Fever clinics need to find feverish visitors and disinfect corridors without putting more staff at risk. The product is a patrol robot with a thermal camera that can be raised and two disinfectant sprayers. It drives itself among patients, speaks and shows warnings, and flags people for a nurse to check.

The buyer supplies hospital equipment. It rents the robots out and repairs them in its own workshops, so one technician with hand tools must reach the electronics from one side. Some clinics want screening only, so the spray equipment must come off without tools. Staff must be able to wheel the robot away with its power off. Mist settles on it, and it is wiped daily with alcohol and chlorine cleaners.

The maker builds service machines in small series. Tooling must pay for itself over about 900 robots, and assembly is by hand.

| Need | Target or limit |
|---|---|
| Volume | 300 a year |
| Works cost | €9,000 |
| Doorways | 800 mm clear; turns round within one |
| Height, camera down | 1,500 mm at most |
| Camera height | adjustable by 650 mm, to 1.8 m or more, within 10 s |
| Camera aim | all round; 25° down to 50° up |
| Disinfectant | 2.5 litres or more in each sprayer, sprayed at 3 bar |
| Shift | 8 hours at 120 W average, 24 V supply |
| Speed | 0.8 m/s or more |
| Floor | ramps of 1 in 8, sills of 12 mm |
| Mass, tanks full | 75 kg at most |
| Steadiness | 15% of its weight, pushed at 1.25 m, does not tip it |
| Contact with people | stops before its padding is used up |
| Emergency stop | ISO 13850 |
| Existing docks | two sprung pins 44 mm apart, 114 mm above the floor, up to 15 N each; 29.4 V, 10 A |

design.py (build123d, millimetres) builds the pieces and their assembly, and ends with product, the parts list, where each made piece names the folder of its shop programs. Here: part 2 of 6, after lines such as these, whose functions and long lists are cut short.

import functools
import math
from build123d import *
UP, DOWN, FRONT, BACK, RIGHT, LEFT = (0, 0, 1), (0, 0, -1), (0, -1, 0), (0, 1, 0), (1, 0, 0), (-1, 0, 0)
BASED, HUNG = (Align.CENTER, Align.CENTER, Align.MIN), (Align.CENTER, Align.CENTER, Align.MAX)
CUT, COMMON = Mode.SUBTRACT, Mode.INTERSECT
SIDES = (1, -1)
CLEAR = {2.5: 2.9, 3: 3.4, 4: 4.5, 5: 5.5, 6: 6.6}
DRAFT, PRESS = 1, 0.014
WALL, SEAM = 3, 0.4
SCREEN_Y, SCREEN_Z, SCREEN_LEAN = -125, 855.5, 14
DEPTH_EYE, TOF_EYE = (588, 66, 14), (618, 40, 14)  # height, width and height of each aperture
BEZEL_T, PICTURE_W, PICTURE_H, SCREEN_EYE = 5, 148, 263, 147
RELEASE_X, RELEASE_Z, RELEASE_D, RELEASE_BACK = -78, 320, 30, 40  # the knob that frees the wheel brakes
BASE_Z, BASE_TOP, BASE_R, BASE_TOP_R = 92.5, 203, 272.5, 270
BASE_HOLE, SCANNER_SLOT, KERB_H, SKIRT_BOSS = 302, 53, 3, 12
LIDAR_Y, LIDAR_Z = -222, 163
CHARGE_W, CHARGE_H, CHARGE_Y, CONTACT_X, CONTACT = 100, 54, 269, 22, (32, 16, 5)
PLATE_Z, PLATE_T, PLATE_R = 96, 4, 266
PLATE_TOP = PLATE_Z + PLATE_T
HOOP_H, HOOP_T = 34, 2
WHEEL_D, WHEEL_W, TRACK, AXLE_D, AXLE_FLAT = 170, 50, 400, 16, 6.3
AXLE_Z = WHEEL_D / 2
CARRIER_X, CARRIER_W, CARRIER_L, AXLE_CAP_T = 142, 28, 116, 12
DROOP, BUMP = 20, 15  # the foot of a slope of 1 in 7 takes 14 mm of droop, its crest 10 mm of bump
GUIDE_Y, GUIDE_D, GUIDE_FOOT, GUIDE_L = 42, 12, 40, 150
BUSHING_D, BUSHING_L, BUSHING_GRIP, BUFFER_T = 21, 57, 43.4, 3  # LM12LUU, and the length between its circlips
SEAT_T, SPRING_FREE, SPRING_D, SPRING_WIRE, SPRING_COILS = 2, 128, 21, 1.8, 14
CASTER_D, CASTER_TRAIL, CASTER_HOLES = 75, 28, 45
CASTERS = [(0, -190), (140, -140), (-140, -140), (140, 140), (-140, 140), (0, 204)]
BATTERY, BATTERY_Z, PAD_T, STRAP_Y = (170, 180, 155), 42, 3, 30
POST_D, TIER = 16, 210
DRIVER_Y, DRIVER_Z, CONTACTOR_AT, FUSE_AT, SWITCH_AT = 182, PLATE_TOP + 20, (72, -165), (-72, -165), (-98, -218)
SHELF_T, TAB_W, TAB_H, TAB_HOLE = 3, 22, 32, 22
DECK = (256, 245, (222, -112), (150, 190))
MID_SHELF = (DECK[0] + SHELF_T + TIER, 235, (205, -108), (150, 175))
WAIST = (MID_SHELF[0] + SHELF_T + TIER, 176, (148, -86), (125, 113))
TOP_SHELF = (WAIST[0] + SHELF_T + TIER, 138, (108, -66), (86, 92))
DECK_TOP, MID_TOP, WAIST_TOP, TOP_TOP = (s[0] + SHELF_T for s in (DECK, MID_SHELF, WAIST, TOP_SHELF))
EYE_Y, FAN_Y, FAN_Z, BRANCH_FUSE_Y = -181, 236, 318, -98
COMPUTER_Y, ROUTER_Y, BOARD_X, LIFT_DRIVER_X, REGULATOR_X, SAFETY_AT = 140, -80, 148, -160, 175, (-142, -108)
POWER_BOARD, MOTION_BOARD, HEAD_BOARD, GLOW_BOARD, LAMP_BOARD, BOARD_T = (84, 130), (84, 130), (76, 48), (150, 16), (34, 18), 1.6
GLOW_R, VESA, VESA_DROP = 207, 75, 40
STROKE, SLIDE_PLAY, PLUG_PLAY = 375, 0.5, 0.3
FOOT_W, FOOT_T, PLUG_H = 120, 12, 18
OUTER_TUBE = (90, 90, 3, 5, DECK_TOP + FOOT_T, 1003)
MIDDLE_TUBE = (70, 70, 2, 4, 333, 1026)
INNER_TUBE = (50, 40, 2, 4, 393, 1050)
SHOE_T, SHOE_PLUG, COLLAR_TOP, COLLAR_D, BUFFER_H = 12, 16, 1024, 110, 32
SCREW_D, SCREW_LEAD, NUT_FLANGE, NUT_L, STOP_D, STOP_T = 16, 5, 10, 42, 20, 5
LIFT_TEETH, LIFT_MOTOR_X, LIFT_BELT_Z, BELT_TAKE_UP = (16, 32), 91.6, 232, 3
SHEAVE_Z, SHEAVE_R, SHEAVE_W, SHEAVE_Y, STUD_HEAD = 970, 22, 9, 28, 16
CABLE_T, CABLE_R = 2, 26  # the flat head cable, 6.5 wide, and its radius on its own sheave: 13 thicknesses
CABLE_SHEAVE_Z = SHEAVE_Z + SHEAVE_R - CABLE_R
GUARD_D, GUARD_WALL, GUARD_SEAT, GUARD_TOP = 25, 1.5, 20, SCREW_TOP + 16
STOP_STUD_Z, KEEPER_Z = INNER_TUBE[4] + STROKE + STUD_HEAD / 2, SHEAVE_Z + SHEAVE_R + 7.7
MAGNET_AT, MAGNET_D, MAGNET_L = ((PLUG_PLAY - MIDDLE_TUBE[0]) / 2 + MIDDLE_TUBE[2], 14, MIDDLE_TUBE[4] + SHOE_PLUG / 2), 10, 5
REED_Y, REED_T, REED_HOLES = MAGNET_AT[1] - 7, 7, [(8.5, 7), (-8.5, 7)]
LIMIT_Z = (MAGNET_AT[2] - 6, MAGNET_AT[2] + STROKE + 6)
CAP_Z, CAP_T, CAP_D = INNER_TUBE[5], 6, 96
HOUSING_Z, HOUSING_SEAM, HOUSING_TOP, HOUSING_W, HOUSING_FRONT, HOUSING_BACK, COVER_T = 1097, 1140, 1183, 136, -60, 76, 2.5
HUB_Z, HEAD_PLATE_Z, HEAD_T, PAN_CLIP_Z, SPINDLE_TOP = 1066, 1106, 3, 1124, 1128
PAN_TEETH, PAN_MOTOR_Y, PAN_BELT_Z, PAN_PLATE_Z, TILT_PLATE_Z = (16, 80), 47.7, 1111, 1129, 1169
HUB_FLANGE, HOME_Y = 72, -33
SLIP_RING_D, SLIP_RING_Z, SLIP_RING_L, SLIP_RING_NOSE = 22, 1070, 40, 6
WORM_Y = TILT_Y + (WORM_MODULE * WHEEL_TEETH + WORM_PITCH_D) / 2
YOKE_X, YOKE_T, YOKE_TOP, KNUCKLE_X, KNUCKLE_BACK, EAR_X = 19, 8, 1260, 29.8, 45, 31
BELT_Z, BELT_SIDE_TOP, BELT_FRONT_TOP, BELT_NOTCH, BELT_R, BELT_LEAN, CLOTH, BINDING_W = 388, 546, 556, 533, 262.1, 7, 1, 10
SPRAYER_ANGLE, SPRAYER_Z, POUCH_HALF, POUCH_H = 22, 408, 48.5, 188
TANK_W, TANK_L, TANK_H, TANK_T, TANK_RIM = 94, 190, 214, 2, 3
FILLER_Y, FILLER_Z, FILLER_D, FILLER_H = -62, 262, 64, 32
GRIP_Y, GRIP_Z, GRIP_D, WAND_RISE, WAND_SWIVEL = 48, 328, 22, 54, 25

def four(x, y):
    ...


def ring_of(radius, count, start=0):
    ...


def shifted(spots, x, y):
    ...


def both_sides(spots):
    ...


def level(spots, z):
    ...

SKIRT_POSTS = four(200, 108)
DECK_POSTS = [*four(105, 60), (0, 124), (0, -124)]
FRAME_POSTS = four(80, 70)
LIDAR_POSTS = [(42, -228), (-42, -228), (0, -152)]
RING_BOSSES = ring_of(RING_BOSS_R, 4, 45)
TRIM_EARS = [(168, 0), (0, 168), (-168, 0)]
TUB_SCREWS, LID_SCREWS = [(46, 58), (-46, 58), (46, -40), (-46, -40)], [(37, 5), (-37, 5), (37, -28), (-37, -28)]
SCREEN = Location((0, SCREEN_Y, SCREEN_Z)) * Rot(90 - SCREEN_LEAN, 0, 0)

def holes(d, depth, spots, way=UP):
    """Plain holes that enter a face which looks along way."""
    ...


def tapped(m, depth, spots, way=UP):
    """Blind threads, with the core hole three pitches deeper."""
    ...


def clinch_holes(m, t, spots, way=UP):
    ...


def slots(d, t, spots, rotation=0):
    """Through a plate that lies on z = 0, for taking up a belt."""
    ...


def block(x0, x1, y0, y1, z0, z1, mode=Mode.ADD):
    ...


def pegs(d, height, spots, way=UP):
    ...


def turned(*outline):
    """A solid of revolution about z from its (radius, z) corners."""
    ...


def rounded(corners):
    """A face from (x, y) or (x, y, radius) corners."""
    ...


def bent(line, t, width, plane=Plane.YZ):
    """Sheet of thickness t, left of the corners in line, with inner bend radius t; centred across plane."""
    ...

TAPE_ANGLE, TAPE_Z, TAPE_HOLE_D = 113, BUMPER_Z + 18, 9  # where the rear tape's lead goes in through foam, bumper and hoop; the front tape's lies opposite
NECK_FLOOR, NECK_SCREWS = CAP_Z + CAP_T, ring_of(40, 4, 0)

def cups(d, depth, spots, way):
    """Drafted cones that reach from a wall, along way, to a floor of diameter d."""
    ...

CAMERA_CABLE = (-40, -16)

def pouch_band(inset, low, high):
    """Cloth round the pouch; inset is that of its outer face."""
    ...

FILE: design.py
def make_pouch_binding():
    return pouch_band(-CLOTH, POUCH_H - BINDING_W, POUCH_H)


def make_seam_tape():
    """Down each end of a pouch, where it meets the belt."""
    with BuildPart() as part:
        Box(BINDING_W, POUCH_H - BINDING_W - 0.5, CLOTH, align=(Align.CENTER, Align.MIN, Align.MIN))
    return part.part


def tank_plan(z, inset=0.0):
    """The tank's outline at height z, with one degree of draft."""
    less = 2 * (inset + (TANK_H - z) * math.tan(math.radians(1)))
    with BuildSketch(Plane.XY.offset(z)) as sketch:
        RectangleRounded(TANK_W - less, TANK_L - less, 43 - less / 2)
    return sketch.sketch.face()


def tank_body(inset, top):
    with BuildPart() as part:
        extrude(tank_plan(inset, inset), top - inset, taper=-1)
        fillet(part.edges().group_by(Axis.Z)[0], 12 - inset)
    return part.part


GASKET_T, GASKET_GAP = 3, 2  # closed-cell EPDM foam, squeezed by a third
SPIGOT_T, SPIGOT_W, SPIGOT_Y = 6, 7, 38
RIM_Z, CATCH_Z, CATCH_RIBS = TANK_H - GASKET_GAP, TANK_H - 14, (-4, 0, 4)


def make_tank():
    with BuildPart() as part:
        add(tank_body(0, RIM_Z))
        extrude(tank_plan(RIM_Z, -TANK_RIM), TANK_T, dir=DOWN)
        with BuildSketch(Plane.XY.offset(RIM_Z - TANK_T)):  # ribs for the latches' hooks
            with Locations(*[(x, s * (TANK_L / 2 + 0.8)) for x in CATCH_RIBS for s in SIDES]):
                Rectangle(2, 4)
        extrude(amount=CATCH_Z - RIM_Z + TANK_T, taper=DRAFT)
        add(tank_body(TANK_T, TANK_H), mode=CUT)
    return part.part


def make_tank_gasket():
    """Between the tank's rim and the floor of the sprayer's head"""
    with BuildPart() as part:
        for inset, mode in ((0.4 - TANK_RIM, Mode.ADD), (TANK_T, CUT)):
            extrude(tank_plan(TANK_H, inset).translate((0, 0, -TANK_H)), GASKET_T, mode=mode)
    return part.part


def make_tank_spigot():
    """Two lie under the sprayer's floor, and locate it in the ends of the tank"""
    with BuildPart() as part:
        for inset, mode in ((TANK_T + 0.5, Mode.ADD), (TANK_T + 0.5 + SPIGOT_W, CUT)):
            extrude(tank_plan(TANK_H, inset).translate((0, 0, -TANK_H)), SPIGOT_T, mode=mode)
        block(-TANK_W, TANK_W, SPIGOT_Y, TANK_L, 0, SPIGOT_T, COMMON)
    return part.part


FLOOR_T, HANDLE_T = 3, 2
DOME_FOOT = TANK_H + FLOOR_T
DOME_ROWS = [(0, 0), (9, 0.4), (18, 1.6), (27, 4.5), (36, 11.5), (42, 23)]  # height, and how far the wall has drawn in
DOME_TOP = DOME_FOOT + DOME_ROWS[-1][0]
DOME_POSTS, DIP_AT, LATCH_Z, LATCH_XS = [(40, 30), (-40, 30), (40, -20), (-40, -20)], (0, 70), DOME_FOOT + 6, (5, -5)
PUMP_AT, SOCKET_AT, HOSE_Y, PORT_Z, DIP_D = (12, -10), (-14, 22), 66, DOME_FOOT + 13.5, 6
NECK_THREAD, NECK_PITCH, NECK_THREAD_L, NECK_CORE = 45, 3, 10, 41.2  # the filler's thread, and its plain neck under the thread's root
CAP_ROOF, CAP_SEAL = 2, (41, 33, 2, 1.6)  # the cap's seal lies within the crests of its thread: outside, bore, thickness, and when squeezed
MOUTH_Z = FILLER_Z + FILLER_H - CAP_ROOF - CAP_SEAL[3]
LIP_R, LIP_Z, THROAT_FOOT = 18.2, MOUTH_Z - 2, DOME_FOOT + GASKET_GAP  # the throat leaves 2 mm of wall under the thread's root
# Drilled after moulding: for the latch screws, and the hose
DOME_HOLES = [*((2.3, 9, (x, s * (TANK_L / 2 + TANK_RIM), LATCH_Z), (0, s, 0)) for s in SIDES for x in LATCH_XS), (8, 14, (TANK_W / 2 + TANK_RIM, HOSE_Y, PORT_Z), RIGHT)]
# Handle: y, z, lean of the section, half width, half thickness
HANDLE_ROWS = [(-12, DOME_TOP - 6, 0, 25, 16), (-8, 282, 15, 19, 13), (6, 311, 45, 14.5, 11.5), *[(GRIP_Y + y, GRIP_Z, 90, 11, 11) for y in (-14, 14)],
               (83, 315, 145, 11.5, 10), (82, 286, 195, 13, 9), (55, DOME_TOP - 12, 215, 17, 10)]
SPRAY_BUTTON = Location((0, -16, 285)) * Rot(72, 0, 0)


def spray_dome(inset, past=0):
    """The dome with the tower for the filler; past runs it on below its foot."""
    rows = [(-past, 0), *DOME_ROWS[1:-2], *((h - inset * k, e - inset * (1 - j)) for (h, e), k, j in zip(DOME_ROWS[-2:], (0.7, 1), (0.7, 0.3)))]
    with BuildPart() as part:
        add(Solid.make_loft([tank_plan(TANK_H, inset + e - TANK_RIM).translate((0, 0, FLOOR_T + h)).outer_wire() for h, e in rows]))
        add(cups(FILLER_D - 1 - 2 * inset, FILLER_Z - inset - DOME_FOOT - 10, [(0, FILLER_Y, DOME_FOOT + 10)], UP))
    return part.part


def throat_radius(z):
    return LIP_R + 0.4 + (LIP_Z - z) * math.tan(math.radians(0.6))


def dome_blank():
    """The pump lies under it; the filler's throat runs down to a seal on the floor."""
    slope, throat = math.tan(math.radians(0.6)), 2 * throat_radius(THROAT_FOOT) + 3.2
    with BuildPart() as room:
        add(spray_dome(COVER_T, 1))
        for x, y, d in [*((x, y, 5.6) for x, y in DOME_POSTS), *((x, s * (TANK_L / 2 - 1.2), 5) for s in SIDES for x in LATCH_XS), (0, FILLER_Y, throat)]:
            add(Solid.make_cone(d / 2, d / 2 + 50 * slope, 50, Plane((x, y, DOME_FOOT - 2))), mode=CUT)  # bosses
    with BuildPart() as part:
        add(spray_dome(0))
        pegs(NECK_CORE, MOUTH_Z - FILLER_Z, [(0, FILLER_Y, FILLER_Z)])
        pegs(NECK_THREAD, NECK_THREAD_L, [(0, FILLER_Y, LIP_Z)], DOWN)
        add(room.part, mode=CUT)
        add(Solid.make_cone(throat_radius(DOME_FOOT), throat_radius(LIP_Z), LIP_Z - DOME_FOOT, Plane((0, FILLER_Y, DOME_FOOT))), mode=CUT)
        holes(2 * LIP_R, MOUTH_Z - LIP_Z, [(0, FILLER_Y, MOUTH_Z)])
        holes(throat + 2, GASKET_GAP, [(0, FILLER_Y, THROAT_FOOT)])
        holes(8.2, COVER_T, level([SOCKET_AT], DOME_TOP))  # for the supply socket
        holes(2.3, 8, level(DOME_POSTS, DOME_FOOT), DOWN)
        holes(6, COVER_T, [(0, -11, DOME_TOP)])  # for the button's leads
    return part.part


def make_sprayer_dome():
    with BuildPart() as part:
        add(dome_blank())
        for d, depth, spot, way in DOME_HOLES:
            holes(d, depth, [spot], way)
    return part.part


def handle(inset):
    """Front leg, grip and rear leg."""
    rings = [Pos(0, y, z) * Rot(-lean, 0, 0) * Wire([Edge.make_ellipse(w - inset, t - inset)]) for y, z, lean, w, t in HANDLE_ROWS]
    with BuildPart() as part:
        add([Solid.make_loft(rings[a:b]) for a, b in ((0, 4), (3, 5), (4, 8))])
    return part.part


CHANNEL_W, CHANNEL_Z, CHANNEL_DEPTHS = 16, (274, 341), (3.5, 3.5, 3.5, -1)  # it runs out before the grip


def channel_room(side):
    """All before the middle of the handle's front leg, over half the width of its switch panel; drafted toward the front."""
    low, high = CHANNEL_Z
    rim = lambda y0, y1, e: Wire.make_polygon([(-side, y0, low - e), (side * (CHANNEL_W / 2 + e), y0, low - e), (side * (CHANNEL_W / 2 + e), y1, high + e), (-side, y1, high + e)])
    return Solid.make_loft([rim(-12, 33, 0), rim(-92, -47, 2.5)], ruled=True)


def channel_floor(inset):
    """All before the floor of the switch panel, which runs up the front leg under its crown."""
    line = [(y - (t - e - inset) * math.cos(math.radians(lean)), z + (t - e - inset) * math.sin(math.radians(lean))) for (y, z, lean, _, t), e in zip(HANDLE_ROWS, CHANNEL_DEPTHS)]
    with BuildPart() as part:
        with BuildSketch(Plane.YZ) as side:
            with BuildLine():
                Spline(*line)
                Polyline(line[-1], (line[-1][0], 360), (-80, 360), (-80, line[0][1]), line[0])
            make_face()
            with Locations((0, CHANNEL_Z[0] - 1 - inset)):
                Rectangle(200, 100, align=(Align.CENTER, Align.MIN), mode=COMMON)
        for s in SIDES:
            extrude(side.sketch, 40, dir=(s, 0.025, -0.025))  # drafted away from the seam
    return part.part


def handle_room(inset):
    return handle(inset).cut(channel_floor(inset))


def make_right_handle():
    with BuildPart() as part:
        add(handle(0))
        block(0, 40, -60, 120, DOME_TOP + 0.08, 360, COMMON)
        add(handle_room(HANDLE_T), mode=CUT)
        add(channel_room(1) & channel_floor(0), mode=CUT)  # the sunk panel round the button
        with Locations(SPRAY_BUTTON):
            Cylinder(6.1, 12, mode=CUT)
    return part.part


def make_left_handle():
    with BuildPart() as part:
        add(make_right_handle().mirror(Plane.YZ))
    return part.part


THROAT_SEAL = (35, 45)


def make_sprayer_floor():
    with BuildPart() as part:
        extrude(tank_plan(TANK_H, -TANK_RIM).translate((0, 0, -TANK_H)), FLOOR_T)
        holes(THROAT_SEAL[0], FLOOR_T, [(0, FILLER_Y, FLOOR_T)])
        holes(DIP_D + 0.1, FLOOR_T, level([DIP_AT], FLOOR_T))
        holes(CLEAR[3], FLOOR_T, level(DOME_POSTS, FLOOR_T))
    return part.part


def make_throat_seal():
    """Keeps what slops up the filler out of the pump's room"""
    return tube(THROAT_SEAL[1], (THROAT_SEAL[1] - THROAT_SEAL[0]) / 2, GASKET_T)


LATCH_FACE, LATCH_T, HOOK = TANK_L / 2 + TANK_RIM, 4, 3


def make_tank_latch():
    """A stiff clip whose hook lies under the tank's ribs. It is screwed on while the gasket is pressed, as the tank is filled through its cap."""
    with BuildPart() as part:
        with BuildSketch(Plane.XZ.offset(-LATCH_FACE)), Locations((0, TANK_H - 2)):
            RectangleRounded(21, 46, 8)
        extrude(amount=-LATCH_T, taper=3)
        fillet(part.edges().group_by(Axis.Y)[-1], 1.5)
        with BuildSketch(Plane.YZ):
            Polygon((LATCH_FACE, CATCH_Z), (LATCH_FACE - HOOK, CATCH_Z), (LATCH_FACE - HOOK, CATCH_Z - 2.5), (LATCH_FACE, CATCH_Z - 4), align=None)
        extrude(amount=6, both=True)
        holes(CLEAR[3], LATCH_T, [(x, LATCH_FACE + LATCH_T, LATCH_Z) for x in LATCH_XS], BACK)
        holes(6.2, 1.5, [(x, LATCH_FACE + LATCH_T, LATCH_Z) for x in LATCH_XS], BACK)
    return part.part


CLAMP_BORE, CLAMP_W, CLAMP_EAR = GRIP_D + 3.6, 20, 22
LINER_R, LINER_T, LINER_ARC = GRIP_D / 2 - 0.1, 2, 350


def half_ring():
    with BuildPart() as part:
        with BuildSketch(Plane.XZ):
            Circle(CLAMP_BORE / 2 + 4.5)
            RectangleRounded(2 * CLAMP_EAR + 10, 12, 2)
        extrude(amount=CLAMP_W / 2, both=True)
        block(-40, 40, -20, 20, 0.5, 40, COMMON)
        holes(CLEAR[3], 10, [(s * CLAMP_EAR, 0, 8) for s in SIDES])
    return part.part


def make_clamp_cap():
    with BuildPart() as part:
        add(half_ring())
        holes(CLAMP_BORE, CLAMP_W, [(0, CLAMP_W / 2, 0)], BACK)
    return part.part


def make_clamp_saddle():
    """Two stand stem to stem, and swivel on one screw."""
    with BuildPart() as part:
        add(half_ring())
        pegs(CLAMP_W - 1, WAND_RISE / 2 - 5, [(0, 0, 5)])
        holes(CLAMP_BORE, CLAMP_W, [(0, CLAMP_W / 2, 0)], BACK)
        holes(CLEAR[4], WAND_RISE, [(0, 0, WAND_RISE / 2)])
        with BuildSketch():
            RegularPolygon(3.7, 6, major_radius=False)
        extrude(amount=WAND_RISE / 2 - 6, mode=CUT)
    return part.part


def make_clamp_liner():
    with BuildPart() as part:
        with BuildSketch(Plane.XZ):
            with Locations((LINER_R + LINER_T / 2, 0)):
                Rectangle(LINER_T, CLAMP_W + 2)
        revolve(axis=Axis.Z, revolution_arc=LINER_ARC)
    return part.part


GRIP_L, BUTT, LANCE_D, LANCE_IN, FITTING_D, FITTING_L = 100, 62, 8, 25, 10, 16
LANCE_RUN, LANCE_R, LANCE_BEND, LANCE_TIP = 65, 30, 65, 25  # bent outward, so that the mist falls clear of the buttons and the vent
NOZZLE = Pos(LANCE_R, 0, LANCE_RUN) * Rot(0, LANCE_BEND, 0) * Pos(-LANCE_R, 0, LANCE_TIP)


def make_wand_grip():
    """z from the butt, where the hose goes in."""
    r = GRIP_D / 2
    return turned((FITTING_D / 2, 0), (r - 2, 0), (r, 2), (r, GRIP_L - 18), (7, GRIP_L), (LANCE_D / 2 + 0.05, GRIP_L), (LANCE_D / 2 + 0.05, GRIP_L - LANCE_IN), (3, GRIP_L - LANCE_IN), (3, FITTING_L), (FITTING_D / 2, FITTING_L))


def tube(d, wall, length):
    with BuildPart() as part:
        Cylinder(d / 2, length, align=BASED)
        holes(d - 2 * wall, length, [(0, 0, length)])
    return part.part


def make_lance():
    with BuildPart() as part:
        with BuildLine(Plane.XZ) as path:
            Line((0, 0), (0, LANCE_RUN))
            JernArc((0, LANCE_RUN), (0, 1), LANCE_R, -LANCE_BEND)
            Line(*[tuple((NOZZLE * Pos(0, 0, z)).position)[::2] for z in (-LANCE_TIP, 0)])
        with BuildSketch():
            Circle(LANCE_D / 2)
            Circle(LANCE_D / 2 - 1, mode=CUT)
        sweep(path=path.line)
    return part.part


def make_dip_tube():
    return tube(DIP_D, 1, TANK_H - 6)


CAP_SEAT, CAP_FLUTES = FILLER_H - CAP_ROOF, 36
CAP_FOOT, CAP_SPIGOT = LIP_Z - NECK_THREAD_L - FILLER_Z - 1, CAP_SEAL[1] / 2 + 0.3


def make_filler_cap():
    """A screw cap with a fluted rim. The threaded sleeve within is unscrewed from its core. The seal is stretched on a spigot under the roof, beyond the thread."""
    r, top, under, bore = FILLER_D / 2, FILLER_H, CAP_SEAT, NECK_THREAD / 2
    spigot = [(CAP_SPIGOT - 1.6, under), (CAP_SPIGOT - 1.5, under - 4), (CAP_SPIGOT - 0.5, under - 4), (CAP_SPIGOT - 0.04, under - 3), (CAP_SPIGOT, under)]
    sleeve = [(bore - 0.04, under), (bore + 0.11, CAP_FOOT), (bore + 1.9, CAP_FOOT), (bore + 2.1, under)]
    with BuildPart() as part:
        with BuildSketch(Plane.XZ):
            add(rounded([(r - 2, 0.5), (r, 0.5), (r - 0.5, top, 6), (0, top), (0, under), *spigot, *sleeve, (r - 2.5, under, 4)]))
        revolve(axis=Axis.Z)
        with Locations((0, 0, 4)), PolarLocations(r + 1.2, CAP_FLUTES):
            Cone(1.6, 2.1, top, align=BASED, mode=CUT)
        holes(1.5, CAP_ROOF, [(0, 0, top)])  # vent
    return part.part


# ---------------------------------------------------------------- Chassis

AXLE_SCREWS = four(8, 16)
GUIDES, BRACKET_SCREWS = [(0, s * GUIDE_Y) for s in SIDES], [(0, s * 81) for s in SIDES]
TRAY_SCREWS, STRAP_SCREWS = four(60, 106), both_sides([(101, STRAP_Y)])
CHARGE_SCREWS, END_CLIFF, SIDE_CLIFF = [(40, 246), (-40, 246)], (62, 242), (218, 124)
CLIFF_SENSORS = four(*END_CLIFF) + four(*SIDE_CLIFF)  # at any heading one of them meets an edge before a wheel does
DRIVER_SCREWS = shifted(four(71, 30), 0, DRIVER_Y)
CONTACTOR_SCREWS, FUSE_SCREWS = shifted([(27, 0), (-27, 0)], *CONTACTOR_AT), shifted([(27, 0), (-27, 0)], *FUSE_AT)
CASTER_SCREWS = [p for x, y in CASTERS for p in shifted(four(CASTER_HOLES / 2, CASTER_HOLES / 2), x, y)]
BUMPER_LEADS = ring_of(242, 2, TAPE_ANGLE)
MOTOR_LEAD_X, LEAD_NOTCH = 107, 9  # each motor's lead rises with its wheel through a notch, 6 mm clear of the plate
GUIDE_SCREWS = both_sides(shifted(BRACKET_SCREWS, CARRIER_X, 0))


def make_base_plate():
    with BuildPart() as part:
        with BuildSketch():
            Circle(PLATE_R)
            RectangleRounded(BATTERY[0] + 2, BATTERY[1] + 2, 4, mode=CUT)
            for s in SIDES:
                notch = [(120, LEAD_NOTCH, 4), (MOTOR_LEAD_X - LEAD_NOTCH, LEAD_NOTCH, 8), (MOTOR_LEAD_X - LEAD_NOTCH, -LEAD_NOTCH, 8), (120, -LEAD_NOTCH, 4)]
                wheel = [(171, -92, 5), (231, -92, 8), (231, 92, 8), (171, 92, 5), (171, 62, 4), (120, 62, 5), *notch, (120, -62, 5), (171, -62, 4)]
                add(rounded([(s * x, y, r) for x, y, r in wheel][::s]), mode=CUT)
            with Locations(*BUMPER_LEADS):
                Circle(8, mode=CUT)
        extrude(amount=PLATE_T)
        holes(CLEAR[6], PLATE_T, level(SKIRT_POSTS + DECK_POSTS + GUIDE_SCREWS, PLATE_T))
        holes(12.3, PLATE_T, level(CLIFF_SENSORS, PLATE_T))
        holes(22.3, PLATE_T, level([SWITCH_AT], PLATE_T))
        clinch_holes(6, PLATE_T, level(CASTER_SCREWS, PLATE_T))
        clinch_holes(5, PLATE_T, level(TRAY_SCREWS + STRAP_SCREWS, PLATE_T))
        holes(4, PLATE_T, level(LIDAR_POSTS + CHARGE_SCREWS + DRIVER_SCREWS + CONTACTOR_SCREWS + FUSE_SCREWS, PLATE_T))
    return part.part


HOOP_ARC, HOOP_SEAM = 359.8, 90
HOOP_HOLES = [(TAPE_ANGLE + turn - HOOP_SEAM, TAPE_Z - PLATE_Z + HOOP_H, 7) for turn in (0, 180)]  # angle from the seam, height, diameter


def make_bumper_hoop():
    with BuildPart() as part:
        with BuildSketch(Plane.XZ), Locations((PLATE_R - HOOP_T / 2, HOOP_H / 2)):
            Rectangle(HOOP_T, HOOP_H)
        revolve(axis=Axis.Z, revolution_arc=HOOP_ARC)
        for angle, z, d in HOOP_HOLES:
            holes(d, HOOP_T + 1, level(ring_of(PLATE_R, 1, angle), z), (*ring_of(1, 1, angle)[0], 0))
    return part.part


GUIDE_TOP, BUSHING_Z = GUIDE_FOOT + GUIDE_L, GUIDE_FOOT + BUFFER_T + DROOP
CARRIER_Z, CARRIER_TOP = (BUSHING_Z + (BUSHING_L + s * BUSHING_GRIP) / 2 for s in (-1, 1))
CAP_SEAT_Z, CAP_SEAT_L = AXLE_Z + AXLE_FLAT - 0.3, 50
SPRING_Z = BUSHING_Z + BUSHING_L + SEAT_T
SPRING_FITTED = GUIDE_TOP - SEAT_T - SPRING_Z


def carrier_blank():
    """x is across the carrier. The axle lies in the groove."""
    with BuildPart() as part:
        with BuildSketch(Plane.YZ):
            with Locations((0, (CARRIER_Z + CARRIER_TOP) / 2)):
                RectangleRounded(CARRIER_L, BUSHING_GRIP, 2)
            with Locations((0, AXLE_Z + 20)):
                SlotCenterToCenter(40, AXLE_D + 0.04, rotation=90, mode=CUT)
        extrude(amount=CARRIER_W / 2, both=True)
    return part.part


def make_wheel_carrier():
    """The axle's flat stands proud of the seat, for the cap to press on."""
    with BuildPart() as part:
        add(carrier_blank())
        block(-CARRIER_W, CARRIER_W, -CAP_SEAT_L / 2, CAP_SEAT_L / 2, CAP_SEAT_Z, CARRIER_TOP, CUT)
        holes(BUSHING_D, BUSHING_GRIP, level(GUIDES, CARRIER_TOP))  # LM12LUU
        tapped(5, 12, level(AXLE_SCREWS, CAP_SEAT_Z))
    return part.part


def make_axle_cap():
    with BuildPart() as part:
        with BuildSketch():
            RectangleRounded(CARRIER_W + 2, CAP_SEAT_L - 2, 4)
        extrude(amount=AXLE_CAP_T)
        holes(CLEAR[5], AXLE_CAP_T, level(AXLE_SCREWS, AXLE_CAP_T))
    return part.part


BRACKET_H, UPPER_BRACKET_H = PLATE_Z - GUIDE_FOOT, GUIDE_TOP - PLATE_TOP


def guide_hat(high):
    """One stands on the base plate and one hangs under it, on the same two screws; they hold the ends of the shafts."""
    y = CARRIER_L / 2 + 5
    with BuildPart() as part:
        add(bent([(-y - 28, 0), (-y, 0), (-y, high), (y, high), (y, 0), (y + 28, 0)], PLATE_T, 30))
        holes(CLEAR[6], PLATE_T, level(GUIDES, high + PLATE_T) + level(BRACKET_SCREWS, PLATE_T))
    return part.part


def make_guide_bracket():
    return guide_hat(BRACKET_H)


def make_upper_guide_bracket():
    return guide_hat(UPPER_BRACKET_H)


def make_spring_seat():
    """Slides on the shaft; the two seats of a spring meet at the top of the wheel's travel."""
    bore, r, top = GUIDE_D / 2 + 0.25, SPRING_D / 2 - SPRING_WIRE - 0.4, SEAT_T + (SPRING_FITTED - BUMP) / 2
    return turned((bore, 0), (SPRING_D / 2, 0), (SPRING_D / 2, SEAT_T), (r, SEAT_T), (r, top - 0.6), (r - 0.6, top), (bore, top))


def make_wheel_spring():
    return tube(SPRING_D, SPRING_WIRE, SPRING_FITTED)


def make_battery_tray():
    y, floor = BATTERY[1] / 2 + 3, BATTERY_Z
    with BuildPart() as part:
        add(bent([(y + 23, PLATE_Z), (y, PLATE_Z), (y, floor), (-y, floor), (-y, PLATE_Z), (-y - 23, PLATE_Z)], 2, 150))
        holes(CLEAR[5], 2, level(TRAY_SCREWS, PLATE_Z))
    return part.part


STRAP_Z = BATTERY_Z + BATTERY[2] + 0.7 * PAD_T


def make_battery_strap():
    x, top = BATTERY[0] / 2 + 2.5, STRAP_Z
    with BuildPart() as part:
        add(bent([(-x - 22, PLATE_TOP), (-x, PLATE_TOP), (-x, top), (x, top), (x, PLATE_TOP), (x + 22, PLATE_TOP)], 2, 30, Plane.XZ))
        holes(CLEAR[5], 2, level(shifted(STRAP_SCREWS, 0, -STRAP_Y), PLATE_TOP + 2))
    return part.part


def post(length):
    with BuildPart() as part:
        Cylinder(POST_D / 2, length, align=BASED)
        tapped(6, 16, [(0, 0, length)])
        tapped(6, 16, [(0, 0, 0)], DOWN)
    return part.part


def make_skirt_post():
    return post(BASE_TOP - WALL - SKIRT_BOSS - PLATE_TOP)


def make_deck_post():
    return post(DECK[0] - PLATE_TOP)


def make_frame_post():
    return post(TIER)


LIDAR_SCREWS = shifted([(20, 20), (-20, -20)], 0, LIDAR_Y)


def make_scanner_plate():
    with BuildPart() as part:
        with BuildSketch():
            add(rounded([(-50, -238, 6), (-28, -249, 6), (28, -249, 6), (50, -238, 6), (50, -215, 6), (12, -143, 8), (-12, -143, 8), (-50, -215, 6)]))
        extrude(amount=SHELF_T)
        holes(CLEAR[4], SHELF_T, level(LIDAR_POSTS, SHELF_T))
        holes(CLEAR[3], SHELF_T, level(LIDAR_SCREWS, SHELF_T))
    return part.part


SLEEVE_D, SLEEVE_L, LUG_T, CONTACT_Z = 8, 10, 1, 14
CHARGE_BACK, CHARGE_FACE = CHARGE_Y - CONTACT[2] - SLEEVE_L, CHARGE_Y - 2
REAR_SONAR_X, REAR_EYE_Z = 37, 41


def make_charging_block():
    """Pockets keep the contacts from turning; a brass sleeve behind each carries the current and the screw's force. Over them look two sonars and the dock's receiver."""
    with BuildPart() as part:
        block(-CHARGE_W / 2, CHARGE_W / 2, CHARGE_BACK, CHARGE_FACE, 0, 2 * CONTACT_Z - 2)
        block(-CHARGE_W / 2, CHARGE_W / 2, CHARGE_Y - 29, CHARGE_FACE, 0, 4)
        block(-CHARGE_W / 2, CHARGE_W / 2, CHARGE_FACE - WALL, CHARGE_FACE, 0, CHARGE_H)
        with BuildSketch(Plane.XZ.offset(-CHARGE_Y)), Locations(*[(s * CONTACT_X, CONTACT_Z) for s in SIDES]):
            RectangleRounded(CONTACT[0] + 0.8, CONTACT[1] + 0.8, 2)
        extrude(amount=CONTACT[2], mode=CUT)
        holes(CLEAR[4], 4, level(CHARGE_SCREWS, 4))
        holes(SLEEVE_D + 0.3, CHARGE_Y - CHARGE_BACK, [(s * CONTACT_X, CHARGE_Y, CONTACT_Z) for s in SIDES], BACK)
        holes(16.3, WALL, [(x, CHARGE_FACE, REAR_EYE_Z) for x in (-REAR_SONAR_X, 0, REAR_SONAR_X)], BACK)
    return part.part


def make_charging_contact():
    with BuildPart() as part:
        with BuildSketch():
            RectangleRounded(*CONTACT[:2], 2)
        extrude(amount=CONTACT[2])
        holes(4, CONTACT[2], [(0, 0, CONTACT[2])])
    return part.part


# ---------------------------------------------------------------- Frame

FOOT_SCREWS = four(53, 53)
MOTOR_SCREWS = shifted(ring_of(35, 4, 45), LIFT_MOTOR_X, 0)
LIFT_DRIVER_SCREWS, BRANCH_FUSE_SCREWS = shifted([(0, 54), (0, -54)], LIFT_DRIVER_X, 0), shifted([(27, 0), (-27, 0)], 0, BRANCH_FUSE_Y)
REGULATOR_SCREWS, SAFETY_SCREWS = shifted([(0, 43), (0, -43)], REGULATOR_X, 0), shifted([(37, 0), (-37, 0)], *SAFETY_AT)
FAN_FEET, EYE_FEET = [(x, FAN_Y - 16) for x in (18, -18, RELEASE_X)], [(35, EYE_Y + 18), (-35, EYE_Y + 18)]

COMPUTER_SCREWS, ROUTER_SCREWS = shifted(four(40, 81), 0, COMPUTER_Y), shifted([(56, 0), (-56, 0)], 0, ROUTER_Y)
BRACKET_FEET, BRACKET_TOPS = [(35, -128), (-35, -128)], [(35, -76), (-35, -76)]
LOOM_HOLES, FRONT_HOLES, REAR_HOLE, GLOW_HOLE, HEAD_CABLE_AT = [(80, 0), (-80, 0)], [(78, -99), (-78, -99)], (-50, 104), (0, -170), (-CABLE_R, 29)
ROPE_FIXED, ROPE_MOVING, CABLE_UP, CABLE_WAY = (-SHEAVE_R, -26), (SHEAVE_R, -26), (-18.5, 11), 16
FOOT_CLAMP, SHOE_CLAMP = (-48, SHEAVE_Y - 9), (0, SHEAVE_Y - 9)  # the screws of the head cable's clamps
DECK_HOLES, MID_HOLES, WAIST_HOLES = [LOOM_HOLES[1], REAR_HOLE, *FRONT_HOLES], LOOM_HOLES + FRONT_HOLES, [*LOOM_HOLES, REAR_HOLE]
DECK_NUTS, MID_NUTS = LIFT_DRIVER_SCREWS + BRANCH_FUSE_SCREWS + REGULATOR_SCREWS + FAN_FEET, COMPUTER_SCREWS + ROUTER_SCREWS + SAFETY_SCREWS + EYE_FEET


def board_holes(size):
    return four(size[0] / 2 - 4, size[1] / 2 - 4)


def shelf(size, front=300):
    """A round plate with four tabs bent up: the front pair take screws into the shell, the rear pair have clinch nuts."""
    _, r, front_tab, rear_tab = size
    with BuildPart() as part:
        with BuildSketch():
            Circle(r)
            for x, y in both_sides([front_tab, rear_tab]):
                with Locations((x + math.copysign(100 - TAB_W / 2 - 4, x), y + math.copysign(90, y))):
                    Rectangle(200, 200, mode=CUT)
            with Locations((0, -front - 50)):
                Rectangle(600, 100, mode=CUT)
            with Locations(*shifted(both_sides([front_tab]), 0, 35)):  # ears, where a tab's root passes the rim
                Rectangle(TAB_W, 50)
        extrude(amount=SHELF_T)
        for (x, y), turn in ((rear_tab, 0), (front_tab, 180)):
            tab = bent([(abs(y) - 11, 0), (abs(y), 0), (abs(y), TAB_H)], SHELF_T, TAB_W)
            add([tab.translate((s * x, 0, 0)).rotate(Axis.Z, turn) for s in SIDES])
        clinch_holes(4, SHELF_T, level(both_sides([rear_tab]), TAB_HOLE), BACK)
        with BuildSketch(Plane.XZ.offset(-front_tab[1])), Locations(*both_sides([(front_tab[0], TAB_HOLE)])):  # slots, for the scatter of the shell's width
            SlotCenterToCenter(2, CLEAR[4])
        extrude(amount=-SHELF_T, mode=CUT)
        holes(CLEAR[6], SHELF_T, level(FRAME_POSTS, SHELF_T))
        if size != DECK:
            with BuildSketch():
                RectangleRounded(OUTER_TUBE[0] + 0.8, OUTER_TUBE[1] + 0.8, 4)
            extrude(amount=SHELF_T, mode=CUT)
    return part.part


def make_deck():
    top = lambda spots: level(spots, SHELF_T)
    with BuildPart() as part:
        add(shelf(DECK))
        holes(CLEAR[6], SHELF_T, top(DECK_POSTS))
        holes(CLEAR[4], SHELF_T, top([*RING_BOSSES, ROPE_FIXED, FOOT_CLAMP]))
        holes(30, SHELF_T, top([(0, 0), *DECK_HOLES]))
        holes(12, SHELF_T, top([GLOW_HOLE]))
        holes(CABLE_WAY + 2, SHELF_T, top([HEAD_CABLE_AT]))
        holes(CLEAR[5], SHELF_T, top(FOOT_SCREWS))
        slots(50.4, SHELF_T, [(LIFT_MOTOR_X, 0)])
        slots(CLEAR[5], SHELF_T, MOTOR_SCREWS)
        clinch_holes(4, SHELF_T, top(DECK_NUTS))
    return part.part


def make_middle_shelf():
    top = lambda spots: level(spots, SHELF_T)
    with BuildPart() as part:
        add(shelf(MID_SHELF))
        holes(30, SHELF_T, top(MID_HOLES))
        clinch_holes(4, SHELF_T, top(MID_NUTS))
        holes(3, SHELF_T, top(shifted(board_holes(POWER_BOARD), -BOARD_X, 0) + shifted(board_holes(MOTION_BOARD), BOARD_X, 0)))
    return part.part


def make_waist_shelf():
    with BuildPart() as part:
        add(shelf(WAIST, 156))
        holes(30, SHELF_T, level(WAIST_HOLES, SHELF_T))
        clinch_holes(4, SHELF_T, level(TRIM_EARS, SHELF_T))
        holes(CLEAR[4], SHELF_T, level(BRACKET_FEET, SHELF_T))
    return part.part


def make_top_shelf():
    with BuildPart() as part:
        add(shelf(TOP_SHELF, 86))
        holes(CLEAR[4], SHELF_T, level(BRACKET_TOPS, SHELF_T))
    return part.part


DISPLAY_T = 14
VESA_HOLES = shifted(four(VESA / 2, VESA / 2), 0, -VESA_DROP)  # VESA 75


def make_screen_bracket():
    lean = math.radians(SCREEN_LEAN)
    y = lambda z: SCREEN_Y + (BEZEL_T + DISPLAY_T) / math.cos(lean) + (z - SCREEN_Z) * math.tan(lean)
    low, high = WAIST_TOP, TOP_SHELF[0]
    with BuildPart() as part:
        add(bent([(-66, high), (y(high), high), (y(low), low), (-118, low)], 2, 100))
        clinch_holes(4, 2, level(BRACKET_TOPS, high) + level(BRACKET_FEET, low + 2))
        with Locations(SCREEN):
            with Locations(*level(VESA_HOLES, -BEZEL_T - DISPLAY_T)):
                Cylinder(CLEAR[4] / 2, 2, align=HUNG, mode=CUT)
            with Locations((0, -VESA_DROP, -BEZEL_T - DISPLAY_T)):
                Cylinder(20, 2, align=HUNG, mode=CUT)
    return part.part


EYE_SCREWS = [*((s * 22.5, DEPTH_EYE[0]) for s in SIDES), *((s * 15, TOF_EYE[0]) for s in SIDES)]


def make_camera_bracket():
    with BuildPart() as part:
        add(bent([(EYE_Y, TOF_EYE[0] + 10), (EYE_Y, MID_TOP), (EYE_Y + 28, MID_TOP)], 2, 90))
        holes(CLEAR[4], 2, level(EYE_FEET, MID_TOP + 2))
        holes(CLEAR[3], 2, [(x, EYE_Y, z) for x, z in EYE_SCREWS], FRONT)
        holes(14, 2, [(0, EYE_Y, z) for z in (DEPTH_EYE[0], TOF_EYE[0] - 4)], FRONT)
    return part.part


FAN_HOLES = four(35.75, 35.75)  # 80 mm fan, 71.5 between holes


def make_fan_bracket():
    """Beside the fan it carries the brake release, so that the rear shell comes off without it."""
    left, right = RELEASE_X - 20, 48
    with BuildPart() as part:
        add(bent([(FAN_Y - 26, DECK_TOP), (FAN_Y, DECK_TOP), (FAN_Y, FAN_Z + 44)], 2, right - left).translate(((left + right) / 2, 0, 0)))
        holes(22.3, 2, [(RELEASE_X, FAN_Y, RELEASE_Z)], BACK)
        holes(CLEAR[4], 2, level(FAN_FEET, DECK_TOP + 2))
        holes(76, 2, [(0, FAN_Y, FAN_Z)], BACK)
        clinch_holes(4, 2, [(x, FAN_Y, FAN_Z + z) for x, z in FAN_HOLES], BACK)
    return part.part


def bare_board(size, mounts, d=3.2):
    with BuildPart() as part:
        with BuildSketch():
            RectangleRounded(*size, 2)
        extrude(amount=BOARD_T)
        if mounts:
            holes(d, BOARD_T, level(mounts, BOARD_T))
    return part.part


LAMP_MOUNTS = [(14, 4), (-14, 4)]


def make_power_board():
    return bare_board(POWER_BOARD, board_holes(POWER_BOARD))


def make_motion_board():
    return bare_board(MOTION_BOARD, board_holes(MOTION_BOARD))


def make_head_board():
    return bare_board(HEAD_BOARD, board_holes(HEAD_BOARD))


def make_glow_board():
    return bare_board(GLOW_BOARD, [])


def make_lamp_board():
    return bare_board(LAMP_BOARD, LAMP_MOUNTS, 2.4)


# ---------------------------------------------------------------- Lift

FOOT_TOP = DECK_TOP + FOOT_T + PLUG_H
MIDDLE_SHOE_Z, INNER_SHOE_Z = MIDDLE_TUBE[4] - SHOE_T, INNER_TUBE[4] - SHOE_T
RETAINER_SCREWS, NUT_SCREWS = ring_of(19.5, 3, 90), ring_of(19, 4, 45)
FOOT_BUFFERS, SHOE_BUFFERS = [(32, 0), (-32, 0)], [(24, -12), (-24, -12)]
ALL_ROUND, ACROSS = (RIGHT, LEFT, FRONT, BACK), (RIGHT, LEFT)


def wall_spots(size, z, ways=ALL_ROUND, along=(0,), inset=0.0):
    """Points on a tube's sides, each with the way its side looks."""
    return [((w[0] * (size[0] / 2 - inset) + w[1] * a, w[1] * (size[1] / 2 - inset) + w[0] * a, z), w) for w in ways for a in along]


# The screws through each tube's wall: into its foot, into its top, and into the studs
TUBE_SCREWS = {OUTER_TUBE: [(OUTER_TUBE[4] + 9, (FRONT, BACK), (-12, 12))],
               MIDDLE_TUBE: [(MIDDLE_TUBE[4] + 8, ALL_ROUND), (MIDDLE_TUBE[5] - 9, (FRONT, BACK)), (STOP_STUD_Z, (FRONT, BACK)), (SHEAVE_Z, (FRONT,)), (CABLE_SHEAVE_Z, (BACK,)), (KEEPER_Z, (FRONT, BACK))],
               INNER_TUBE: [(INNER_TUBE[4] + 8, ACROSS), (INNER_TUBE[5] - 9, ACROSS)]}
COLLAR_PINS = (OUTER_TUBE[5] - 9, ACROSS, (-20, 20))  # M3, threaded in the outer tube's wall
LIMIT_SCREWS = [(-OUTER_TUBE[0] / 2, REED_Y + u, z - v) for z in LIMIT_Z for u, v in REED_HOLES]


def inside(size, play):
    with BuildSketch() as sketch:
        RectangleRounded(size[0] - 2 * size[2] - play, size[1] - 2 * size[2] - play, size[3] - size[2] + 1)
    return sketch.face()


def outside(size, play):
    with BuildSketch() as sketch:
        RectangleRounded(size[0] + play, size[1] + play, size[3] - 0.5)
    return sketch.face()


def mast_tube(size):
    w, d, wall, r, foot, top = size
    with BuildPart() as part:
        with BuildSketch(Plane.XY.offset(foot)):
            RectangleRounded(w, d, r)
            RectangleRounded(w - 2 * wall, d - 2 * wall, r - wall, mode=CUT)
        extrude(amount=top - foot)
        for row in TUBE_SCREWS[size]:
            for spot, way in wall_spots(size, *row):
                holes(CLEAR[5], wall, [spot], way)
    return part.part


def make_outer_tube():
    with BuildPart() as part:
        add(mast_tube(OUTER_TUBE))
        holes(3, OUTER_TUBE[2], LIMIT_SCREWS, LEFT)
        for spot, way in wall_spots(OUTER_TUBE, *COLLAR_PINS):
            holes(3, OUTER_TUBE[2], [spot], way)
    return part.part


def make_middle_tube():
    return mast_tube(MIDDLE_TUBE)


def make_inner_tube():
    return mast_tube(INNER_TUBE)


FOOT_TAP, SHOE_TAP, THROUGH_TAP, MAGNET_POCKET = 8.5, 11.5, 13, MAGNET_D + 0.2


def plug_spots(size, row):
    return wall_spots(size, *row, inset=size[2] + PLUG_PLAY / 2)


def plug(size, end, z0, z1, depth=None):
    """The spigot that fills one end of a tube, tapped for the screws through its wall: so deep, or through."""
    with BuildPart() as part:
        extrude(inside(size, PLUG_PLAY).translate((0, 0, z0)), z1 - z0)
        for spot, way in plug_spots(size, TUBE_SCREWS[size][end]):
            tapped(5, depth, [spot], way) if depth else holes(5, THROUGH_TAP, [spot], way)
    return part.part


def make_lift_foot():
    with BuildPart() as part:
        with BuildSketch(Plane.XY.offset(DECK_TOP)):
            RectangleRounded(FOOT_W, FOOT_W, 6)
        extrude(amount=FOOT_T)
        add(plug(OUTER_TUBE, 0, DECK_TOP + FOOT_T, FOOT_TOP, FOOT_TAP))
        holes(28, 16, [(0, 0, FOOT_TOP)])  # two 6001 bearings
        holes(25, 40, [(0, 0, FOOT_TOP)])
        holes(CABLE_WAY, 40, level([HEAD_CABLE_AT], FOOT_TOP))
        holes(CLEAR[4], 40, level([ROPE_FIXED], FOOT_TOP))
        tapped(4, 10, level(RETAINER_SCREWS + FOOT_BUFFERS, FOOT_TOP))
        holes(5, FOOT_T, level(FOOT_SCREWS, DECK_TOP), DOWN)
        holes(4, FOOT_T, level([FOOT_CLAMP], DECK_TOP), DOWN)
    return part.part


def make_bearing_retainer():
    with BuildPart() as part:
        Cylinder(25, SHELF_T, align=BASED)
        holes(25, SHELF_T, [(0, 0, SHELF_T)])
        holes(CLEAR[4], SHELF_T, level(RETAINER_SCREWS, SHELF_T))
    return part.part


def notch(x, y, w, d, r):
    """Room for the head cable and its plug at a rear corner of a shoe; x and y are those of the notch's inner corner."""
    with BuildSketch() as sketch, Locations((x + math.copysign(w / 2, x), y + d / 2)):
        RectangleRounded(w, d, r)
    return sketch.face()


MIDDLE_NOTCH, INNER_NOTCHES = (HEAD_CABLE_AT[0] + 8.5, HEAD_CABLE_AT[1] - 8.5, 26, 26, 8.5), [(-13.5, 4.5, 26, 36, 5.5), (17, 22, 24, 18, 5.5)]


def make_middle_shoe():
    top = MIDDLE_TUBE[4] + SHOE_PLUG
    with BuildPart() as part:
        extrude(inside(OUTER_TUBE, SLIDE_PLAY).translate((0, 0, MIDDLE_SHOE_Z)), SHOE_T)
        add(plug(MIDDLE_TUBE, 0, MIDDLE_TUBE[4], top, SHOE_TAP))
        extrude(notch(*MIDDLE_NOTCH).translate((0, 0, top)), -SHOE_PLUG, mode=CUT)
        holes(28.2, 40, [(0, 0, top)])  # SFU1605 nut
        holes(CABLE_WAY, 40, level([HEAD_CABLE_AT], top))
        holes(8, 40, level([ROPE_FIXED], top))
        tapped(4, 10, level(SHOE_BUFFERS, top))
        tapped(5, 12, level(NUT_SCREWS, MIDDLE_SHOE_Z), DOWN)
        holes(MAGNET_POCKET, MAGNET_L, [MAGNET_AT], LEFT)
    return part.part


def make_stop_collar():
    """On the ball screw's end; the nut meets it at the top of the stroke."""
    r, bore = STOP_D / 2, CLEAR[6] / 2
    return turned((bore, 0), (r, 0), (r, STOP_T - 1.5), (r - 1.5, STOP_T), (bore, STOP_T))


def make_inner_shoe():
    top = INNER_TUBE[4] + SHOE_PLUG
    with BuildPart() as part:
        extrude(inside(MIDDLE_TUBE, SLIDE_PLAY).translate((0, 0, INNER_SHOE_Z)), SHOE_T)
        add(plug(INNER_TUBE, 0, INNER_TUBE[4], top))
        for size in INNER_NOTCHES:
            extrude(notch(*size).translate((0, 0, top)), -SHOE_T - SHOE_PLUG, mode=CUT)
        holes(STOP_D + 2, 40, [(0, 0, top)])
        holes(GUARD_D - 0.1, GUARD_SEAT, [(0, 0, top)])
        holes(8, SHOE_T, level([ROPE_FIXED], INNER_TUBE[4]))
        holes(4, SHOE_T, level([ROPE_MOVING], INNER_TUBE[4]))
        tapped(4, 8, level([SHOE_CLAMP], INNER_SHOE_Z), DOWN)
    return part.part


GUARD_Z = INNER_TUBE[4] + SHOE_PLUG - GUARD_SEAT


def make_screw_guard():
    """Stands in the inner shoe, and keeps the head cable off the ball screw."""
    return tube(GUARD_D, GUARD_WALL, GUARD_TOP - GUARD_Z)


def make_outer_collar():
    """Guides the middle tube on its corners; the reliefs let its screw heads through."""
    foot, top = OUTER_TUBE[5] - PLUG_H, OUTER_TUBE[5]
    with BuildPart() as part:
        extrude(inside(OUTER_TUBE, PLUG_PLAY).translate((0, 0, foot)), PLUG_H)
        pegs(COLLAR_D, COLLAR_TOP - top, [(0, 0, top)])
        with BuildSketch(Plane.XY.offset(foot)):
            add(outside(MIDDLE_TUBE, SLIDE_PLAY))
            RectangleRounded(MIDDLE_TUBE[0] + 7, 20, 3.2)
            RectangleRounded(20, MIDDLE_TUBE[0] + 7, 3.2)
        extrude(amount=COLLAR_TOP - foot, mode=CUT)
        for spot, way in plug_spots(OUTER_TUBE, COLLAR_PINS):
            holes(CLEAR[3], 8, [spot], way)
    return part.part


def make_middle_collar():
    foot, top = MIDDLE_TUBE[5] - PLUG_H, MIDDLE_TUBE[5]
    with BuildPart() as part:
        add(plug(MIDDLE_TUBE, 1, foot, top))
        extrude(outside(MIDDLE_TUBE, -0.4).translate((0, 0, top)), 4)
        extrude(outside(INNER_TUBE, SLIDE_PLAY).translate((0, 0, foot)), 30, mode=CUT)
    return part.part


def make_sheave():
    """For the lifting rope."""
    r, w = SHEAVE_R, SHEAVE_W
    return turned((5.1, 0), (r + 2, 0), (r + 2, 1), (r - 3, 2), (r - 3, w - 2), (r + 2, w - 1), (r + 2, w), (5.1, w))


def make_cable_sheave():
    floor, rim, w = CABLE_R - CABLE_T / 2, CABLE_R + 2, SHEAVE_W
    return turned((5.1, 0), (rim, 0), (rim, 1), (floor, 1), (floor, w - 1), (rim, w - 1), (rim, w), (5.1, w))


def make_sheave_stud():
    neck = SHEAVE_W + 0.5
    return turned((2.5, 0), (4.5, 0), (5, 0.5), (5, neck), (STUD_HEAD / 2, neck), (STUD_HEAD / 2, neck + 2), (2.5, neck + 2))


SPINDLE_SCREWS = four(12, 23.5)


def make_mast_cap():
    top = CAP_Z + CAP_T
    with BuildPart() as part:
        add(plug(INNER_TUBE, 1, CAP_Z - PLUG_H, CAP_Z))
        pegs(CAP_D, CAP_T, [(0, 0, CAP_Z)])
        holes(24, 40, [(0, 0, top)])
        holes(4, CAP_T, level(SPINDLE_SCREWS + NECK_SCREWS, top))
    return part.part


# ---------------------------------------------------------------- Pan and tilt

HUB_SCREWS, HOME_SCREWS = ring_of(32, 4, 45), [(u, HOME_Y - v) for u, v in REED_HOLES]
PAN_POSTS, TILT_POSTS = shifted(four(29, 12), 0, PAN_MOTOR_Y + 1), [(35, 20), (-35, 20), (33, -39), (-33, -39)]
PAN_MOTOR_SCREWS, TILT_MOTOR_SCREWS = shifted(four(15.5, 15.5), 0, PAN_MOTOR_Y), shifted(four(13, 13), 0, WORM_Y)  # NEMA 17, NEMA 14
YOKE_FEET = [(YOKE_X + YOKE_T / 2, y) for y in (-43, -7)]
BLOCK_Z, BLOCK_SCREW_YS = YOKE_TOP - 10, (WORM_Y - 6, WORM_Y + 6)
HEAD_BOARD_AT = (-47, 9, 1141)


SLIP_RING_SCREW, SPINDLE_SEAT = (0, 17, SLIP_RING_Z + 16), 17.49  # g6
PAN_CLIP = (28.6, 1.6, 1.5)  # DIN 471 30: the groove's diameter and width, and the ring's thickness
SPINDLE_RELIEF = [(SPINDLE_SEAT, HUB_Z + 7), (17, HUB_Z + 9), (17, HEAD_PLATE_Z - 9), (SPINDLE_SEAT, HEAD_PLATE_Z - 7)]


def make_pan_spindle():
    """Holds the slip ring, and carries two 6807 bearings and the fixed pulley. The bearings slide on, and the pulley's nose and a circlip keep them there; between their seats it is relieved."""
    foot, seat, bore = CAP_Z + CAP_T, SPINDLE_SEAT, SLIP_RING_D / 2 + 0.05
    groove = [(14.99, PAN_CLIP_Z), (PAN_CLIP[0] / 2, PAN_CLIP_Z), (PAN_CLIP[0] / 2, PAN_CLIP_Z + PAN_CLIP[1]), (14.99, PAN_CLIP_Z + PAN_CLIP[1])]
    with BuildPart() as part:
        add(turned((10, foot - 2), (11.5, foot - 2), (11.97, foot - 1.5), (11.97, foot), (32, foot), (32, foot + 5), (19, foot + 5), (19, HUB_Z), (seat, HUB_Z), *SPINDLE_RELIEF,
                   (seat, HEAD_PLATE_Z - 1), (17, HEAD_PLATE_Z - 0.3), (14.99, HEAD_PLATE_Z - 0.3), *groove, (14.99, SPINDLE_TOP - 0.5), (14.5, SPINDLE_TOP),
                   (bore + 0.5, SPINDLE_TOP), (bore, SPINDLE_TOP - 0.5), (bore, SLIP_RING_Z), (10, SLIP_RING_Z)))
        holes(CLEAR[4], 5, level(SPINDLE_SCREWS, foot + 5))
        holes(4, 7, [SLIP_RING_SCREW], BACK)
    return part.part


def make_pan_spacer():
    """Between the bearings' inner rings."""
    return tube(38.4, 1.6, HEAD_PLATE_Z - HUB_Z - 14)


def make_pan_hub():
    low, high, seat = HUB_Z, HEAD_PLATE_Z, (47 - PRESS) / 2  # two 6807 bearings
    with BuildPart() as part:
        add(turned((24, low), (28, low), (28, high - 6), (HUB_FLANGE / 2, high - 6), (HUB_FLANGE / 2, high), (24, high), (seat, high - 0.5), (seat, high - 7), (22, high - 7), (22, low + 7), (seat, low + 7), (seat, low + 0.5)))
        holes(4, 6, level(HUB_SCREWS, high))
    return part.part


def make_head_plate():
    x, y, z = HEAD_BOARD_AT
    half = HEAD_BOARD[0] / 2 + 1
    with BuildPart() as part:
        with BuildSketch():
            add(rounded([(-54, -47, 6), (54, -47, 6), (54, 68, 8), (-54, 68, 8), (-54, y + half + 3), (x + 10, y + half + 3), (x + 10, y - half - 3), (-54, y - half - 3)]))
        extrude(amount=HEAD_T)
        add(bent([(x, z - HEAD_PLATE_Z + 25), (x, 0), (x + 11, 0)], HEAD_T, 2 * half, Plane.XZ).translate((0, y, 0)))
        holes(44, HEAD_T, [(0, 0, HEAD_T)])
        holes(CLEAR[4], HEAD_T, level(HUB_SCREWS, HEAD_T))
        holes(3, HEAD_T, level(HOME_SCREWS, HEAD_T))
        clinch_holes(4, HEAD_T, level(PAN_POSTS + TILT_POSTS + TUB_SCREWS, HEAD_T))
        with BuildSketch(Plane.YZ.offset(x)), Locations((y, z - HEAD_PLATE_Z)):  # window for the board's plugs
            RectangleRounded(60, 28, 3)
        extrude(amount=HEAD_T, mode=CUT)
        holes(3, HEAD_T, [(x, y + u, z - HEAD_PLATE_Z + v) for u, v in board_holes(HEAD_BOARD)], LEFT)
    return part.part


def make_pan_motor_plate():
    with BuildPart() as part:
        with BuildSketch(), Locations((0, PAN_MOTOR_Y + 0.5)):
            RectangleRounded(72, 43, 4)
        extrude(amount=HEAD_T)
        holes(22.4, HEAD_T, [(0, PAN_MOTOR_Y, HEAD_T)])
        holes(CLEAR[3], HEAD_T, level(PAN_MOTOR_SCREWS, HEAD_T))
        slots(CLEAR[4], HEAD_T, PAN_POSTS, 90)
    return part.part


def make_tilt_plate():
    with BuildPart() as part:
        with BuildSketch(), Locations((0, -12.5)):
            RectangleRounded(82, 77, 6)
        extrude(amount=HEAD_T)
        holes(22.2, HEAD_T, [(0, WORM_Y, HEAD_T)])
        holes(10, HEAD_T, level([CAMERA_CABLE], HEAD_T))
        holes(3, HEAD_T, level(LID_SCREWS, HEAD_T))
        holes(CLEAR[3], HEAD_T, level(TILT_MOTOR_SCREWS, HEAD_T))
        holes(CLEAR[4], HEAD_T, level(TILT_POSTS + both_sides(YOKE_FEET), HEAD_T))
    return part.part
